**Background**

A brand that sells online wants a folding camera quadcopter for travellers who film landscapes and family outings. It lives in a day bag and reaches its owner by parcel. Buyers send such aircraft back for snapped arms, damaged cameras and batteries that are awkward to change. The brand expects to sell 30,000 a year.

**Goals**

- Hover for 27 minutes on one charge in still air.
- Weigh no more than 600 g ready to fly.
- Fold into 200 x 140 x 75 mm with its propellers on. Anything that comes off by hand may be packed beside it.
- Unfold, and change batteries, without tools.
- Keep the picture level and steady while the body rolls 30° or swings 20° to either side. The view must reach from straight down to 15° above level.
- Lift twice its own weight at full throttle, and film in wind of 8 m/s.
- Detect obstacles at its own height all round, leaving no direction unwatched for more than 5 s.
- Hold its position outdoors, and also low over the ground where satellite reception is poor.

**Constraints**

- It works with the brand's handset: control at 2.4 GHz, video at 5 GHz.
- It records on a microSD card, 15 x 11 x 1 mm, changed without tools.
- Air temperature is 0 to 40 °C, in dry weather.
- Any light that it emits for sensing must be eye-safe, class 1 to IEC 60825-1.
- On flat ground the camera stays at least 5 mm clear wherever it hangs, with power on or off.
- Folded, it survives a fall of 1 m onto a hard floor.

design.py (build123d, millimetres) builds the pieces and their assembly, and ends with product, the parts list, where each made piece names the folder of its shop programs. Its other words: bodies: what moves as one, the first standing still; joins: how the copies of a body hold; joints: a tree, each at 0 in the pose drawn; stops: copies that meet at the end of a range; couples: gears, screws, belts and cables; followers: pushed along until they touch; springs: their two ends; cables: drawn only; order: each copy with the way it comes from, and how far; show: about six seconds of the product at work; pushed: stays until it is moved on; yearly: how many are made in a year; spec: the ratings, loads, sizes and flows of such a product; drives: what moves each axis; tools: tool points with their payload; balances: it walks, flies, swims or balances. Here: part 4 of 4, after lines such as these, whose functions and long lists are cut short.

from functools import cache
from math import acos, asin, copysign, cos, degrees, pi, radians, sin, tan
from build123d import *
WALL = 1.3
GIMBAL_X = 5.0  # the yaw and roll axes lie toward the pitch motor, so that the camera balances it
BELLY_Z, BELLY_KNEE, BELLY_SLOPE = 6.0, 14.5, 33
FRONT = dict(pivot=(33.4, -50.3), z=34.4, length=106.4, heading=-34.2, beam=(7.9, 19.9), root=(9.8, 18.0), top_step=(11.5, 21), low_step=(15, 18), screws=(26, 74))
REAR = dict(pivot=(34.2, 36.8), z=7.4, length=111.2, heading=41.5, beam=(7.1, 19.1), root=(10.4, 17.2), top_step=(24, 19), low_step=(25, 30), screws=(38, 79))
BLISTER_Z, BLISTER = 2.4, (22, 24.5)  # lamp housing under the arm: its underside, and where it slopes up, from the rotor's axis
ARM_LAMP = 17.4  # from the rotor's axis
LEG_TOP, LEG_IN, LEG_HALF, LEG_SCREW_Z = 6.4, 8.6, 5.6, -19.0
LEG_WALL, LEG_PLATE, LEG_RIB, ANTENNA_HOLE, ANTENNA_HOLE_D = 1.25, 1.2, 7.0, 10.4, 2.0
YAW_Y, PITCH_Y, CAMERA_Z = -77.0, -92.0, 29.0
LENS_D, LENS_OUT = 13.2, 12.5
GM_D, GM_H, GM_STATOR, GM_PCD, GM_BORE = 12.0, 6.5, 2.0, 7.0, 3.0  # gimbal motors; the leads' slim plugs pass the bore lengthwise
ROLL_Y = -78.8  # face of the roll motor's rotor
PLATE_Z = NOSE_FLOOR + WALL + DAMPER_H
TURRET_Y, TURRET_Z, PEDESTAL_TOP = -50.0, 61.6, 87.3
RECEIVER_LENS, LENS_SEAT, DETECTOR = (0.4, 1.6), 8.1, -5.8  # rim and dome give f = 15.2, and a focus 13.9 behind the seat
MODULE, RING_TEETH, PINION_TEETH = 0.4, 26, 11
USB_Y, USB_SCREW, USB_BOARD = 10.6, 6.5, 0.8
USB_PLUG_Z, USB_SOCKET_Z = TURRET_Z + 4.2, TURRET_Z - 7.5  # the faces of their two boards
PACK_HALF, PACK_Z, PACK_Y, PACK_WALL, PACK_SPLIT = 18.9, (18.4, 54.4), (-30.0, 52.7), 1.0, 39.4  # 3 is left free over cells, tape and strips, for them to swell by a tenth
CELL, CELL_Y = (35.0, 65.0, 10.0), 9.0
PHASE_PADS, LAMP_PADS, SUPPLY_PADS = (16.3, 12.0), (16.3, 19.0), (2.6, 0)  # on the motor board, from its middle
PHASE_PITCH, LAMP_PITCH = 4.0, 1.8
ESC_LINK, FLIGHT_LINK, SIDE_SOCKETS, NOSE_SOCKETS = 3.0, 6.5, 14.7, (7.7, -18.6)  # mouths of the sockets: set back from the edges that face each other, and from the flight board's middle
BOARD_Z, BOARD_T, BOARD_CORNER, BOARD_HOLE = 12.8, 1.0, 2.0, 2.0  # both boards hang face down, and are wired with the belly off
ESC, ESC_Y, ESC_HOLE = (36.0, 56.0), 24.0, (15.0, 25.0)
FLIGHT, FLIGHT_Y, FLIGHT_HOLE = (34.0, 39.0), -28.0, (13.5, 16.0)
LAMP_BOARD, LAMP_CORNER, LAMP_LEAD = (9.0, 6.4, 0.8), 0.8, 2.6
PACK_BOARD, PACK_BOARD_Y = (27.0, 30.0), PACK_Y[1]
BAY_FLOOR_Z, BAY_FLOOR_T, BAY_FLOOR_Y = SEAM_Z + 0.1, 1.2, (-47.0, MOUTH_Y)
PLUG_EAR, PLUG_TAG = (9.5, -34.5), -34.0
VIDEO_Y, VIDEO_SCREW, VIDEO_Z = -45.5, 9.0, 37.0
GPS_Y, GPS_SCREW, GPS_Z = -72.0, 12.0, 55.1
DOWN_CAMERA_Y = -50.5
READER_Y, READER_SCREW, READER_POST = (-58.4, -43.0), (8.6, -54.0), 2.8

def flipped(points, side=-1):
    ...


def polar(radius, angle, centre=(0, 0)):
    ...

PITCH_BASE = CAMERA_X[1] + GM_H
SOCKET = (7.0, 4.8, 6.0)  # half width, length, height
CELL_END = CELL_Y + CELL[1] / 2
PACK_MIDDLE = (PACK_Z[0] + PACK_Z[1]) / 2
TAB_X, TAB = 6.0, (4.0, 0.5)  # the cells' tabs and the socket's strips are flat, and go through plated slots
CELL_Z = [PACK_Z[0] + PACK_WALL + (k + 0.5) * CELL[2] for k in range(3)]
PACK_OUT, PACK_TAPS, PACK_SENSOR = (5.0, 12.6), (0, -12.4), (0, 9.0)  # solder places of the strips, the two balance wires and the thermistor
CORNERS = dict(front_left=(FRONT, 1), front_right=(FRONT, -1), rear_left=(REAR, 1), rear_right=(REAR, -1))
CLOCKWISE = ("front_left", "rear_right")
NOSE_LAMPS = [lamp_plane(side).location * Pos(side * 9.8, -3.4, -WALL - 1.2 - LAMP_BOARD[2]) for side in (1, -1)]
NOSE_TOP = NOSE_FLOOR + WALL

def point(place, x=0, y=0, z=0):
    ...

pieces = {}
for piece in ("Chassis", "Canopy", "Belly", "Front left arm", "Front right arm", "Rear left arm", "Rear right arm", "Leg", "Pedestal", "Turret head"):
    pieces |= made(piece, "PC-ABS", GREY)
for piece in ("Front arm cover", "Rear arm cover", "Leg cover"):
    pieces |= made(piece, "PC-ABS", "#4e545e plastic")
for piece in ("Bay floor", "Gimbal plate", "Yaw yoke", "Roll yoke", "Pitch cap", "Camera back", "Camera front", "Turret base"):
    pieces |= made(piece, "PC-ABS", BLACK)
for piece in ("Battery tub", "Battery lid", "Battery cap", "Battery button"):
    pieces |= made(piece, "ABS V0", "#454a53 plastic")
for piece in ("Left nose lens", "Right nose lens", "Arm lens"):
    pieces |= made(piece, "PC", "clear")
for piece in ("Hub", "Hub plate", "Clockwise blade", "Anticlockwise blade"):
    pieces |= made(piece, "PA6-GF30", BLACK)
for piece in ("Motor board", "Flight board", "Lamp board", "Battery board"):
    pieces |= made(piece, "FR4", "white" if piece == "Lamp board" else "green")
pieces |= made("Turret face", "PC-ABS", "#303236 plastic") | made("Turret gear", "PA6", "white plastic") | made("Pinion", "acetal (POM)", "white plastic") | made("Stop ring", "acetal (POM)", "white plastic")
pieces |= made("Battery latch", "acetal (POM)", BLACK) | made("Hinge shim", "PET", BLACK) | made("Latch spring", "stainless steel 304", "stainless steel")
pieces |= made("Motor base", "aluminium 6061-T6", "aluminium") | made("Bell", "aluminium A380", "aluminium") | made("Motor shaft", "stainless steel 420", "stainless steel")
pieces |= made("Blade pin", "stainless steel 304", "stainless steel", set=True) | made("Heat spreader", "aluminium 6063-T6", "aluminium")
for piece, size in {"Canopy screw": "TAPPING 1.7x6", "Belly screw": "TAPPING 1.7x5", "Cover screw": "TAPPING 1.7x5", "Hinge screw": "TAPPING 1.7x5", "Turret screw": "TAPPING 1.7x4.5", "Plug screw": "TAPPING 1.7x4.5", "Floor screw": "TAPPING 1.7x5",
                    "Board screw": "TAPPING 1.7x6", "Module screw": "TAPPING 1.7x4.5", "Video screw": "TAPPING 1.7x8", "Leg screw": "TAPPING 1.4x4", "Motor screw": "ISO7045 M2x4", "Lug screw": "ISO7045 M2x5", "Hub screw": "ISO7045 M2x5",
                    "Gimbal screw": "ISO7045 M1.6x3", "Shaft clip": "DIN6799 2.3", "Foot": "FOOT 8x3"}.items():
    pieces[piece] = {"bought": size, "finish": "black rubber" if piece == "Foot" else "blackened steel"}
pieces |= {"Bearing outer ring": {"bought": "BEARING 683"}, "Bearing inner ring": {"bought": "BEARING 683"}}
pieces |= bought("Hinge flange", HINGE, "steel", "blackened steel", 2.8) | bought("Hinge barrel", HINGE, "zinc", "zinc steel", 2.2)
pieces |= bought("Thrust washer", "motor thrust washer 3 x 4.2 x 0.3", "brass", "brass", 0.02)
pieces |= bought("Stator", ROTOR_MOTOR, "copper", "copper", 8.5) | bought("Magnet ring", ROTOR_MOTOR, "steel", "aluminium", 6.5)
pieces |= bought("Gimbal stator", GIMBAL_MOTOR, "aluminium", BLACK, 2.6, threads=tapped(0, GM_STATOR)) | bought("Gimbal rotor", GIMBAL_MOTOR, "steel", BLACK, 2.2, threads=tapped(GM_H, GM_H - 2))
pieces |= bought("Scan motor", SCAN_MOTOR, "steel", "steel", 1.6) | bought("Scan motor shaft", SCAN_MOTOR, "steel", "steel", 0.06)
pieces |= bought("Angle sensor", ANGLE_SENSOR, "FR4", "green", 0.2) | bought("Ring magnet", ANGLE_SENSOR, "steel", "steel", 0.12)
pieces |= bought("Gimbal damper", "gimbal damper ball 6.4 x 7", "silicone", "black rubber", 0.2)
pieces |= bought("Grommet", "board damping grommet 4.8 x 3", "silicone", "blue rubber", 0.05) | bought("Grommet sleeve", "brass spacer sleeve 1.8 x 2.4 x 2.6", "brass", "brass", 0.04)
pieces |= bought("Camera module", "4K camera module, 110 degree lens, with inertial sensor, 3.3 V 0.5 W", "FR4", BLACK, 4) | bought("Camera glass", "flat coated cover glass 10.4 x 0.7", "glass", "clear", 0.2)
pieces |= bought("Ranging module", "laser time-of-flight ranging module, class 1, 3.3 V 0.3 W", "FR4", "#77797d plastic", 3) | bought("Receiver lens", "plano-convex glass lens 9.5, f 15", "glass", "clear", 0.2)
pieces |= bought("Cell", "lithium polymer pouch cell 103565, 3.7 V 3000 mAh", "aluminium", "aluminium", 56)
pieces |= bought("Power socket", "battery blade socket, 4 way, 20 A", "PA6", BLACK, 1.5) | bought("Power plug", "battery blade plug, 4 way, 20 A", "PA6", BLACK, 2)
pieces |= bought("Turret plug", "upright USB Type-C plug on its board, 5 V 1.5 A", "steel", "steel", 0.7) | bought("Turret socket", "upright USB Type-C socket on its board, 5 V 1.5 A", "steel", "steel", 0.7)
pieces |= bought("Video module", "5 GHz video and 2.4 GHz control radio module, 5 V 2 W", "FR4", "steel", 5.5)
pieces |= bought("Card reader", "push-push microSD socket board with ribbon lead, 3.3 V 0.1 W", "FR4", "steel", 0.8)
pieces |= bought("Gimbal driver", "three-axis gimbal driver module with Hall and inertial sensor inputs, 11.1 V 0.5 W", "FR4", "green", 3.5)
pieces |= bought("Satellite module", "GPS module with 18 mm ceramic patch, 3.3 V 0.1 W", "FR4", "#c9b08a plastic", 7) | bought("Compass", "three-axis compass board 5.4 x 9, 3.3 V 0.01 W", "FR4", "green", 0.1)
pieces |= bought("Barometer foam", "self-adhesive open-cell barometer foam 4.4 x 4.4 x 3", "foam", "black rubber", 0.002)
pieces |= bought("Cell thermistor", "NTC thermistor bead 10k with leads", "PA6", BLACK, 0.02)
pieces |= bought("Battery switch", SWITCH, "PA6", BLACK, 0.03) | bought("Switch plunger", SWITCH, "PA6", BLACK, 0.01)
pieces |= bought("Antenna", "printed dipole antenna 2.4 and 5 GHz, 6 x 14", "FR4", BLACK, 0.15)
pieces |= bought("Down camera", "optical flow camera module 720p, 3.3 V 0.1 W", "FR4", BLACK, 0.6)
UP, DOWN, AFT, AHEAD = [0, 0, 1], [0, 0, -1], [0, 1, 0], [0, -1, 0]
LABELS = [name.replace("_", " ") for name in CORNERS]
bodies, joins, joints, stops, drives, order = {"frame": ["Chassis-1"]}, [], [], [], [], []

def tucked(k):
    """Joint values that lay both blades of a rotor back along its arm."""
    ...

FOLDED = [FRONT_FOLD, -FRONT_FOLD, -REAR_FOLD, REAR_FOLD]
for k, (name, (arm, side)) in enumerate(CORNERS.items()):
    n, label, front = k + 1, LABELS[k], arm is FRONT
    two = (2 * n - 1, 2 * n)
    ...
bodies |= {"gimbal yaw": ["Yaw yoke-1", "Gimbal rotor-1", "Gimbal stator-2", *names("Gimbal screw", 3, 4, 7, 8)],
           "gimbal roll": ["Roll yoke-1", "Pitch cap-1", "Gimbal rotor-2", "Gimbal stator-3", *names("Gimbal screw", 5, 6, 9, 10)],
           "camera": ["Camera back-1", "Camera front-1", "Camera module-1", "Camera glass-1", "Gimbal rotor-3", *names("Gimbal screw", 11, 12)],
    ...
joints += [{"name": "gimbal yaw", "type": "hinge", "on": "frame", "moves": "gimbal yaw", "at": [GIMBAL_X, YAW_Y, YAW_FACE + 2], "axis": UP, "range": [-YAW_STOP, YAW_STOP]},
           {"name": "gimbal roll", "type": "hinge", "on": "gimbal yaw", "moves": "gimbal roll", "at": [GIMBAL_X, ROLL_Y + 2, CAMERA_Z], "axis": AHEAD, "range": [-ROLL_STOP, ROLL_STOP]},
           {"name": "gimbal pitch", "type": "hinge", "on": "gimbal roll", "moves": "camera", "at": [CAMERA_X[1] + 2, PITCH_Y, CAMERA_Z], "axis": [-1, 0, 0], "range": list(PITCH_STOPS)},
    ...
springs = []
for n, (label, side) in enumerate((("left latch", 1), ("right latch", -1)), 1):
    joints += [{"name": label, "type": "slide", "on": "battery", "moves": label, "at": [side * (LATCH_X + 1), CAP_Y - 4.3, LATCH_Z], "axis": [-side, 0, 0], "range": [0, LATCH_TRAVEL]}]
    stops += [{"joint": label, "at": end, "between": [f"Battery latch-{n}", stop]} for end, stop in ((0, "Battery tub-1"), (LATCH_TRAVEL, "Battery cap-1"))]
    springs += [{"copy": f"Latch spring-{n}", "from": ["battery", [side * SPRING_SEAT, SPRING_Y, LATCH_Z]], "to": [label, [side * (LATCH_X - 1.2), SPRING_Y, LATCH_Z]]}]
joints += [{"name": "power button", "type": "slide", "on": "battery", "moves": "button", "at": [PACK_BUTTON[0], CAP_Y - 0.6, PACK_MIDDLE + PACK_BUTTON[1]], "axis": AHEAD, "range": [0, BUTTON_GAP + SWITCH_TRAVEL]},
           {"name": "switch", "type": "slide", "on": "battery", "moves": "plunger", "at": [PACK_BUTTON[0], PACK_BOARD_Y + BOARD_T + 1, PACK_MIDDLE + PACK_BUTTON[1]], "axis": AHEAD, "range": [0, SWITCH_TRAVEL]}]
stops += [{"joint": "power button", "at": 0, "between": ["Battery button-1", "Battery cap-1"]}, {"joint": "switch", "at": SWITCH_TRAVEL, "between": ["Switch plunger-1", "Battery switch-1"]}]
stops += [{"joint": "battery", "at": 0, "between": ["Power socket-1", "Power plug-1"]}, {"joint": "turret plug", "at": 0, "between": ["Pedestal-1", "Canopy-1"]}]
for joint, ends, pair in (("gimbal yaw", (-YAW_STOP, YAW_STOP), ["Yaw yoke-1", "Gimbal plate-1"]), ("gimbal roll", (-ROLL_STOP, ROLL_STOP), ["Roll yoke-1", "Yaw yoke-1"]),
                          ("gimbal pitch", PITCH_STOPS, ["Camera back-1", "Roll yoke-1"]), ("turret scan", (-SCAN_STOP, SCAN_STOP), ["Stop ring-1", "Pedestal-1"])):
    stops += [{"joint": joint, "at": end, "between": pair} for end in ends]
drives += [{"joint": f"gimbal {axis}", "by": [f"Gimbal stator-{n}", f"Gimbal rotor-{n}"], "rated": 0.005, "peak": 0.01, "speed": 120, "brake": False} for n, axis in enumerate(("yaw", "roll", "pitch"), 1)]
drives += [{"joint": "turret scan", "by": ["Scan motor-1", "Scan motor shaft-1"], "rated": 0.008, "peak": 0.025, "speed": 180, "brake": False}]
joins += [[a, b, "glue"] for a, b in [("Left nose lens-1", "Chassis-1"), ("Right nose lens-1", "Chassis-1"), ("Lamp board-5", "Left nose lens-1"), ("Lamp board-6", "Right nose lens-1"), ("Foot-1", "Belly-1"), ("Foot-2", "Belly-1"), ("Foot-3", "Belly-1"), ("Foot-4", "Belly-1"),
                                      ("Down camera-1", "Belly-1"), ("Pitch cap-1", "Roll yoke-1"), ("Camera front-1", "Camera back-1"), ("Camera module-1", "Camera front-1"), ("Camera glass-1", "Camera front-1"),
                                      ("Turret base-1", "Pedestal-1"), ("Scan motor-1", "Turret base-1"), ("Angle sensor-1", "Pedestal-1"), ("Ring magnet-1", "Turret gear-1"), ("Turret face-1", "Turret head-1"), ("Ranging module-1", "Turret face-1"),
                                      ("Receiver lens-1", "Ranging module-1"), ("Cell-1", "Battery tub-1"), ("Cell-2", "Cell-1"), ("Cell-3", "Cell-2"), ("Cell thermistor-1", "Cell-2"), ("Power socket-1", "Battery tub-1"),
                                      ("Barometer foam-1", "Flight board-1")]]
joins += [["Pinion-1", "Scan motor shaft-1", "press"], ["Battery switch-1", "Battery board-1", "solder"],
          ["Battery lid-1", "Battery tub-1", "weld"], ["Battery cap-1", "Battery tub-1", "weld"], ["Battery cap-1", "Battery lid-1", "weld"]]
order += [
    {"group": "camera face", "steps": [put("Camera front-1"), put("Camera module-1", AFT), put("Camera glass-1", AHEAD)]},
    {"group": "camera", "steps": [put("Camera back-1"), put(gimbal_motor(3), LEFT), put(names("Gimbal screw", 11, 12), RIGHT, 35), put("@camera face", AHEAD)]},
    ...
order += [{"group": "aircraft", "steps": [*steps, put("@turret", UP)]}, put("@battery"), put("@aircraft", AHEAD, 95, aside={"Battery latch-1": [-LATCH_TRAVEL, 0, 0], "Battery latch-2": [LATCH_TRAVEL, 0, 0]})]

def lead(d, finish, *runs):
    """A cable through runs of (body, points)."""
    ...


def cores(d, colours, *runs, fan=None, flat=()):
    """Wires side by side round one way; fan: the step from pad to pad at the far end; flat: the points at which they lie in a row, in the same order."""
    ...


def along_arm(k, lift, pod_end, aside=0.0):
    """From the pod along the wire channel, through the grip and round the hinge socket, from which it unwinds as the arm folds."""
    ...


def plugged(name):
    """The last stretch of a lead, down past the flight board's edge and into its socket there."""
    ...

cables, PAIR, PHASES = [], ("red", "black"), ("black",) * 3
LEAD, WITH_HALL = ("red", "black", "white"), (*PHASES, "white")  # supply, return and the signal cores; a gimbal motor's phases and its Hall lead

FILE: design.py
for k, (arm, side) in enumerate(CORNERS.values()):
    pivot_y, end = arm["pivot"][1], -1 if arm is FRONT else 1
    (x, y), (lamp_x, lamp_y) = [(pad[0], ESC_Y + end * pad[1]) for pad in (PHASE_PADS, LAMP_PADS)]
    if arm is FRONT:
        phases = [(25.4, pivot_y, 45.6), (22, pivot_y + 0.6, 45.9), (18.9, -47.8, 45), (17.8, -46.4, 41.5), (16, -46.6, 36), (15, -44.5, 30), (17.4, -44.2, 23.5), (18.9, -42.6, 18.6), (19.8, -37.5, 15), (20.3, -30, 14.7),
                  (20.3, y - 22, 14.7), (19.2, y - 15, 12.4), (16.8, y - 9, 9.8), (x - 0.4, y - 3.6, 9.6), (x, y, BOARD_Z)]
        lamp = [(25.4, pivot_y, 47.6), (21.6, pivot_y + 0.8, 47.8), (18.4, -45.6, 47.2), (19.2, -43.6, 42), (19.6, -42.5, 30), (19.8, -39.6, 19), (20.6, -37, 16.6), (21.2, -30, 16.3), (21.3, lamp_y - 12, 16.1),
                (20.6, lamp_y - 5, 14), (18.2, lamp_y - 1, 11.2), (lamp_x + 0.3, lamp_y, 11.5), (lamp_x, lamp_y, BOARD_Z)]
    else:
        phases = [(25.8, pivot_y, 19.4), (22.6, pivot_y + 0.4, 18.6), (20.3, pivot_y + 0.8, 16), (19, 38.2, 12.8), (17.3, 39.8, 10.4), (14.4, 43.4, 9.4), (9.6, 45, 9.2), (5.4, 41, 9.2), (6.2, y + 1, 9.2), (10, y, 9.1), (14.2, y, 9.6), (x, y, BOARD_Z)]
        lamp = [(25.8, pivot_y, 21.3), (22, pivot_y - 0.6, 20.6), (19.9, pivot_y - 1.8, 17), (19.1, 33.6, 12.6), (16.4, 30, 9.4), (11, 29.6, 8.2), (8, 33, 11.2), (11.5, 39, 11.2), (14.8, lamp_y - 0.6, 11.3), (lamp_x, lamp_y, BOARD_Z)]
    cables += cores(1.2, PHASES, along_arm(k, 0, [(-8.2, 0, 7.1), (-10.2, 0, 6.7), (-13, 0, 6.9), (-16, 0, 7.6), (-20.5, 0.8, 9.4)]), ("frame", flipped(phases, side)), fan=(0, PHASE_PITCH, 0), flat=(-9, -8) if arm is REAR else ())
    cables += cores(0.45, PAIR, along_arm(k, 1.8, [(-ARM_LAMP, LAMP_LEAD, BLISTER_Z + 3.1), (-19, 3, 8), (-21.5, 2.8, 11)]), ("frame", flipped(lamp, side)), fan=(0, LAMP_PITCH, 0))
    if arm is FRONT:
        through_pod = lambda v, rise: [(ANTENNA_HOLE, v, -2), (ANTENNA_HOLE, v, 3.2), (*polar(10.4, 15), 5.4 + rise), *[(*polar(9.8, angle), 5.6 + rise) for angle in (50, 85, 120)], (*polar(10, 150), 6.2 + rise), (-12, 2.4 - rise, 7.2 + rise / 2), (-15.5, 2.2 - rise, 8.1), (-20.5, 1.8, 11.6)]
        cables += [lead(0.8, "grey rubber", along_arm(k, 2.55, [(LEG_IN + 1.6, 0, -9), (LEG_IN + 2.4, 0.2, -6), *through_pod(0.45, 0)], -0.5),
                        ("frame", flipped([(25.6, pivot_y, 48.6), (20.5, pivot_y + 0.6, 49), (16.4, -48.6, 48.4), (14.4, -47, 44), (14, -45, 40.6), (11.3, -41, 37.8)], side)))]
        to_nose = [(26.6, -90.4, 49.4), (30.2, -86.6, 51), (31.4, -80, 52.6), (27, -72, 53), (21, -63, 50.4), (18.6, -57.6, 50), (17, -50, 50.4), (14.6, -42, 46), (14.4, -41, 41), (13.4, -41, 30), (13.2, -46, 21.5), (11.6, -48.6, 16), (9.8, -49.6, 12.6)]
        cables += cores(0.45, PAIR, ("frame", [point(NOSE_LAMPS[k], side * LAMP_LEAD, 0, 0), *flipped([*to_nose, (NOSE_SOCKETS[0], FLIGHT_Y + NOSE_SOCKETS[1], BOARD_Z - 1.5)], side)]))
from_compass = [(LEG_IN + 1.6, -1.5, LEG_SCREW_Z - 6), (LEG_IN + 2.3, -2.3, LEG_SCREW_Z - 2.5), (LEG_IN + 2.4, -2.4, LEG_SCREW_Z + 2), (LEG_IN + 2.6, -1.2, -8), *through_pod(-0.45, 0.9)]
cables += [lead(0.8, "white rubber", along_arm(1, 2.55, from_compass, 0.45), ("frame", [*flipped([(25, -50.8, 48.6), (20.5, -49, 49.6), (16.6, -44.6, 47), (16.8, -42.6, 41), (17.6, -41, 30), (17.2, -40.4, 19), (18, -39, 13.4)]), *plugged("compass")]))]
for side, colour in ((-1, "red rubber"), (1, "black rubber")):
    x, y, z = side * SUPPLY_PADS[0], ESC_Y + SUPPLY_PADS[1], BAY_FLOOR_Z - 1.2
    cables += [lead(2.3, colour, ("frame", [(x, PLUG_TAG, z), (x, PLUG_TAG + 10, z), (x, y - 16, z), (x, y - 8, z - 0.2), (x, y, BOARD_Z + BOARD_T + 1)]))]
    x, z = side * PACK_OUT[0], CELL_Z[2] + CELL[2] / 2 + 0.45
    cables += [lead(TAB[1], "copper", ("battery", [(x, PACK_BOARD_Y, PACK_MIDDLE + PACK_OUT[1]), (x, 48, z - 0.5), (x, 42, z), (x, 38, z), (x, -20, z), (x, -23.4, z), (x, -26.6, z - 3), (x, -27, PACK_Z[0] + SOCKET[2])]))]

for k, side in enumerate((-1, 1)):  # the end tabs go straight into the board; the others are welded tab to tab before the cells are stacked, each pair with its balance wire
    x, low, high = side * TAB_X, CELL_Z[k], CELL_Z[k + 1]
    cables += [lead(TAB[1], "copper", ("battery", [(-x, CELL_END, CELL_Z[2 * k]), (-x, PACK_BOARD_Y, CELL_Z[2 * k])])),
               lead(TAB[1], "copper", ("battery", [(x, CELL_END, low), (x, CELL_END + 2.2, low + 2), (x, CELL_END + 2.2, high - 2), (x, CELL_END, high)])),
               lead(0.6, "white rubber", ("battery", [(x, CELL_END + 2.4, low + 5), (side * 3, CELL_END + 4, low + 2), (side, CELL_END + 7, PACK_MIDDLE + PACK_TAPS[1] + 1), (side, PACK_BOARD_Y, PACK_MIDDLE + PACK_TAPS[1])])),
               lead(0.4, "black rubber", ("battery", [(side * 0.5, CELL_END + 0.6, CELL_Z[1] + 2), (side * 0.6, CELL_END + 3, CELL_Z[2] - 1.5), (side * 0.9, CELL_END + 7, PACK_MIDDLE + PACK_SENSOR[1]), (side * 0.9, PACK_BOARD_Y, PACK_MIDDLE + PACK_SENSOR[1])]))]
mouths = ESC_Y - ESC[1] / 2 + ESC_LINK, FLIGHT_Y + FLIGHT[1] / 2 - FLIGHT_LINK  # the link hangs slack between them
LINK = [(mouths[0], BOARD_Z - 1.5), (mouths[0] - 3, BOARD_Z - 1.9), (sum(mouths) / 2, BOARD_Z - 4.2), (mouths[1] + 3, BOARD_Z - 1.9), (mouths[1], BOARD_Z - 1.5)]
cables += [lead(0.7, "white rubber", ("frame", [(pin - 5.5, y, z) for y, z in LINK])) for pin in range(12)]
down_past = lambda side, x, y: flipped([(x, y, 45), (x + 0.4, y, 30), (17.2, y, 20), (18.1, y + 0.4, 13.6)], side)
cables += cores(0.5, LEAD, ("frame", [(0, GPS_Y + 8, GPS_Z - 0.6), (-3, -58, 54), (-12, -48, 52), *down_past(-1, 15.6, -43.6), *plugged("satellite")[1:]]))
cables += cores(0.5, LEAD, ("frame", [(12.4, -42.6, NOSE_TOP + 3.6), (14.6, -41, 46.8), *down_past(1, 16, -39.6)[1:], *plugged("gimbal")[1:]]))
cables += cores(0.5, LEAD, ("frame", [(-11, -39, VIDEO_Z - 1), (-13.6, -39.4, 34), *down_past(-1, 15, -40.4)[2:], (-18.4, -35, BOARD_Z - 2.6), *plugged("video")]))
# The down camera's ribbon is folded, and long enough to be plugged in with the belly held beside the aircraft
cables += [lead(0.4, "orange plastic", ("frame", [(0, DOWN_CAMERA_Y - 1, BELLY_Z + WALL + 3.2), (1.5, -53, 12.4), (7, -55, 12.6), (9, -53.4, 11), (7, -51, 12.4), (-6, -50.4, 13.4), (-11.2, -48.4, 15.4), (-11.8, -48, 20), (-13.4, -47.4, 27), (-13.2, -48, 35), (-11.3, -49, VIDEO_Z + 0.5)])),
           lead(0.4, "orange plastic", ("frame", [(6, READER_Y[1], BAY_FLOOR_Z - 0.4), (9, -41.2, 16.2), (14, -40.6, 16.2), (16.6, -41.6, 17.6), (15, -42.6, 20.6), (13, -43.4, 26), (12.8, -44, 35), (11.3, -44, VIDEO_Z + 0.5)]))]
USB_AT = TURRET_Y + USB_Y
cables += cores(0.5, LEAD, ("frame", [(0, USB_AT, USB_SOCKET_Z - USB_BOARD), (4, -42.4, 51.4), (11, -42.6, 50.6), (16.4, -39.6, 47), *down_past(1, 18.6, -39.2)[1:2], (18.6, -39, 19), (18.8, -37.6, 13.4), (18.4, -33, BOARD_Z - 2.8), *plugged("turret")]))
from_plug = lambda x: [(x, USB_AT, USB_PLUG_Z + USB_BOARD), (x, USB_AT - 0.8, 69.5)]
cables += cores(0.35, PAIR, ("turret", [*from_plug(-2), (-1.6, -42, 72), (-1.2, -44.25, 72.6)]))
cables += cores(0.35, PAIR, ("turret", [*from_plug(0), (0, -42.6, 77), (0, -42.8, 81), (0, -42.8, PEDESTAL_TOP - 2.2)]))
cables += cores(0.35, PAIR, ("turret", [*from_plug(2), (4.8, -45, 72), (3.6, -51, 73.5), (0.6, -51.4, 77), (0, -50.6, 81)]), ("turret head", [(0, -50.5, 88), (-0.2, -49.8, 90.8), (-0.8, -47, 92), (-0.8, TURRET_Y - DETECTOR + 0.6, 92.4)]))
shifted = lambda way, x, z: [(p[0] + x, p[1], p[2] + z) for p in way]
OVER_PLATE = [(0, -60, 51.8), (0, -62, 52.6), (1, -65, 52.6), *shifted([(0, -72, 52.6), (0, -75, 52.8), (0, YAW_Y + 0.4, 51.9)], GIMBAL_X, 0)]
DOWN_YAW = shifted([(0, YAW_Y, 49.5), (0, YAW_Y, 42.5), (0, -74.5, 39), (0, -70, 37.6), (0, -67.6, 33), (0, -69.4, CAMERA_Z + 0.2), (0, -72.4, CAMERA_Z)], GIMBAL_X, 0)
ALONG_ROLL = [(GIMBAL_X + 2, -81.4, CAMERA_Z + 2.2), (GIMBAL_X + 7, -80.9, CAMERA_Z + 2), (15.5, -81.4, CAMERA_Z + 0.6), (18.6, -83.4, CAMERA_Z), (19.1, -88, CAMERA_Z)]
cables += cores(0.28, WITH_HALL, ("frame", [(-9, -58.9, 49), (-8.2, -62, 48.6), (GIMBAL_X - 7, -68, 49.4), (GIMBAL_X - 3.2, YAW_Y + 5.1, PLATE_Z - 1)]))
cables += cores(0.28, WITH_HALL, ("frame", [(3, -58.9, 49), *shifted(OVER_PLATE[:-1], 0, 0.7), (GIMBAL_X, YAW_Y + 1.1, 51.9)]),
                ("gimbal yaw", shifted([(0, YAW_Y + 0.9, 49.5), (0, YAW_Y + 0.9, 42.8), (0, -74, 39.8), (0, -69.6, 38.4), (0, -68.6, 33.6), (0, -70, CAMERA_Z + 1.3), (0, ROLL_Y + GM_H, CAMERA_Z + 1.2)], GIMBAL_X, 0)))
cables += cores(0.28, WITH_HALL, ("frame", [(9, -58.9, 49), (4, -60, 51.8), *shifted(OVER_PLATE[1:], 0.85, 0)]), ("gimbal yaw", shifted(DOWN_YAW, 0.85, 0)),
                ("gimbal roll", [(GIMBAL_X + 0.7, -79, CAMERA_Z), *shifted(ALONG_ROLL, 0, 0.8), (PITCH_BASE, -90, CAMERA_Z + 0.8)]))
to_video = [(-4, -57.5, VIDEO_Z + 1.8), (-3.6, -62, 39.4), (-2.6, -65.6, 41), (-2.4, -66.2, 45), (-3, -62, 47.4), (-2.6, -60, 49.4)]
for start, x, z, end in ((to_video, -0.85, -0.8, (7.5, PITCH_Y + 0.5, CAMERA_Z - 0.6)), ([(-3, -58.9, 49)], 0, 0, (7.5, PITCH_Y + 0.5, CAMERA_Z + 0.6))):  # the video signal, and the inertial sensor
    cables += cores(0.28, LEAD, ("frame", [*start, *shifted(OVER_PLATE, x, 0)]), ("gimbal yaw", shifted(DOWN_YAW, x, 0)),
                    ("gimbal roll", [(GIMBAL_X + x, -79, CAMERA_Z), *shifted(ALONG_ROLL, 0, z), (19.1, -90.8, CAMERA_Z + z), (17.8, PITCH_Y, CAMERA_Z + z)]), ("camera", [(11, PITCH_Y, CAMERA_Z + z), end]))


def spin(turns):
    return {f"{label} rotor": 360 * turns * (-1 if name in CLOCKWISE else 1) for label, name in zip(LABELS, CORNERS)}


parked = {joint: value + spin(7).get(joint, 0) for k in range(4) for joint, value in tucked(k).items()}
product = {
    "name": "Folding camera quadcopter", "yearly": 30000, "balances": True,
    "pieces": pieces, "bodies": bodies, "joins": joins, "joints": joints, "stops": stops, "springs": springs, "drives": drives, "cables": cables, "order": order,
    "couples": [{"follows": "scan pinion", "drive": "turret scan", "ratio": RING_TEETH / PINION_TEETH, "between": ["Pinion-1", "Turret gear-1"]}],
    "followers": [{"joint": "switch", "between": ["Switch plunger-1", "Battery button-1"], "toward": -1}, {"joint": "stop ring", "between": ["Stop ring-1", "Turret gear-1"], "pushed": True}],
    "tools": [{"on": "Camera front-1", "at": [0, PITCH_Y - LENS_OUT, CAMERA_Z], "payload_kg": 0}],
    "show": [{"move": spin(2) | {"turret scan": 120, "gimbal pitch": -90}, "seconds": 1.2, "steady": True},
             {"move": spin(4) | {"turret scan": -120, "gimbal pitch": 10, "gimbal roll": -25, "gimbal yaw": -20}, "seconds": 1.2, "steady": True},
             {"move": spin(6) | {"turret scan": -60, "gimbal pitch": -20, "gimbal roll": 30, "gimbal yaw": 20}, "seconds": 1.0, "steady": True},
             {"move": {joint: value for joint, value in parked.items() if "rotor" in joint} | {"turret scan": 0, "gimbal pitch": 0, "gimbal roll": 0, "gimbal yaw": 0}, "seconds": 0.8},
             {"move": {joint: value for joint, value in parked.items() if "blade" in joint}, "seconds": 0.7},
             {"move": {f"{LABELS[k]} fold": FOLDED[k] for k in (2, 3)}, "seconds": 0.9},
             {"move": {f"{LABELS[k]} fold": FOLDED[k] for k in (0, 1)}, "seconds": 0.9}],
    # The loads are a rotor's lift at twice the hover thrust
    "spec": {"grams": 530, "volts": 11.1, "watts": 74, "run_hours": 0.45, "loads": [{"on": f"Motor base-{n}", "newtons": 2.6, "way": UP} for n in (1, 3)]},
}
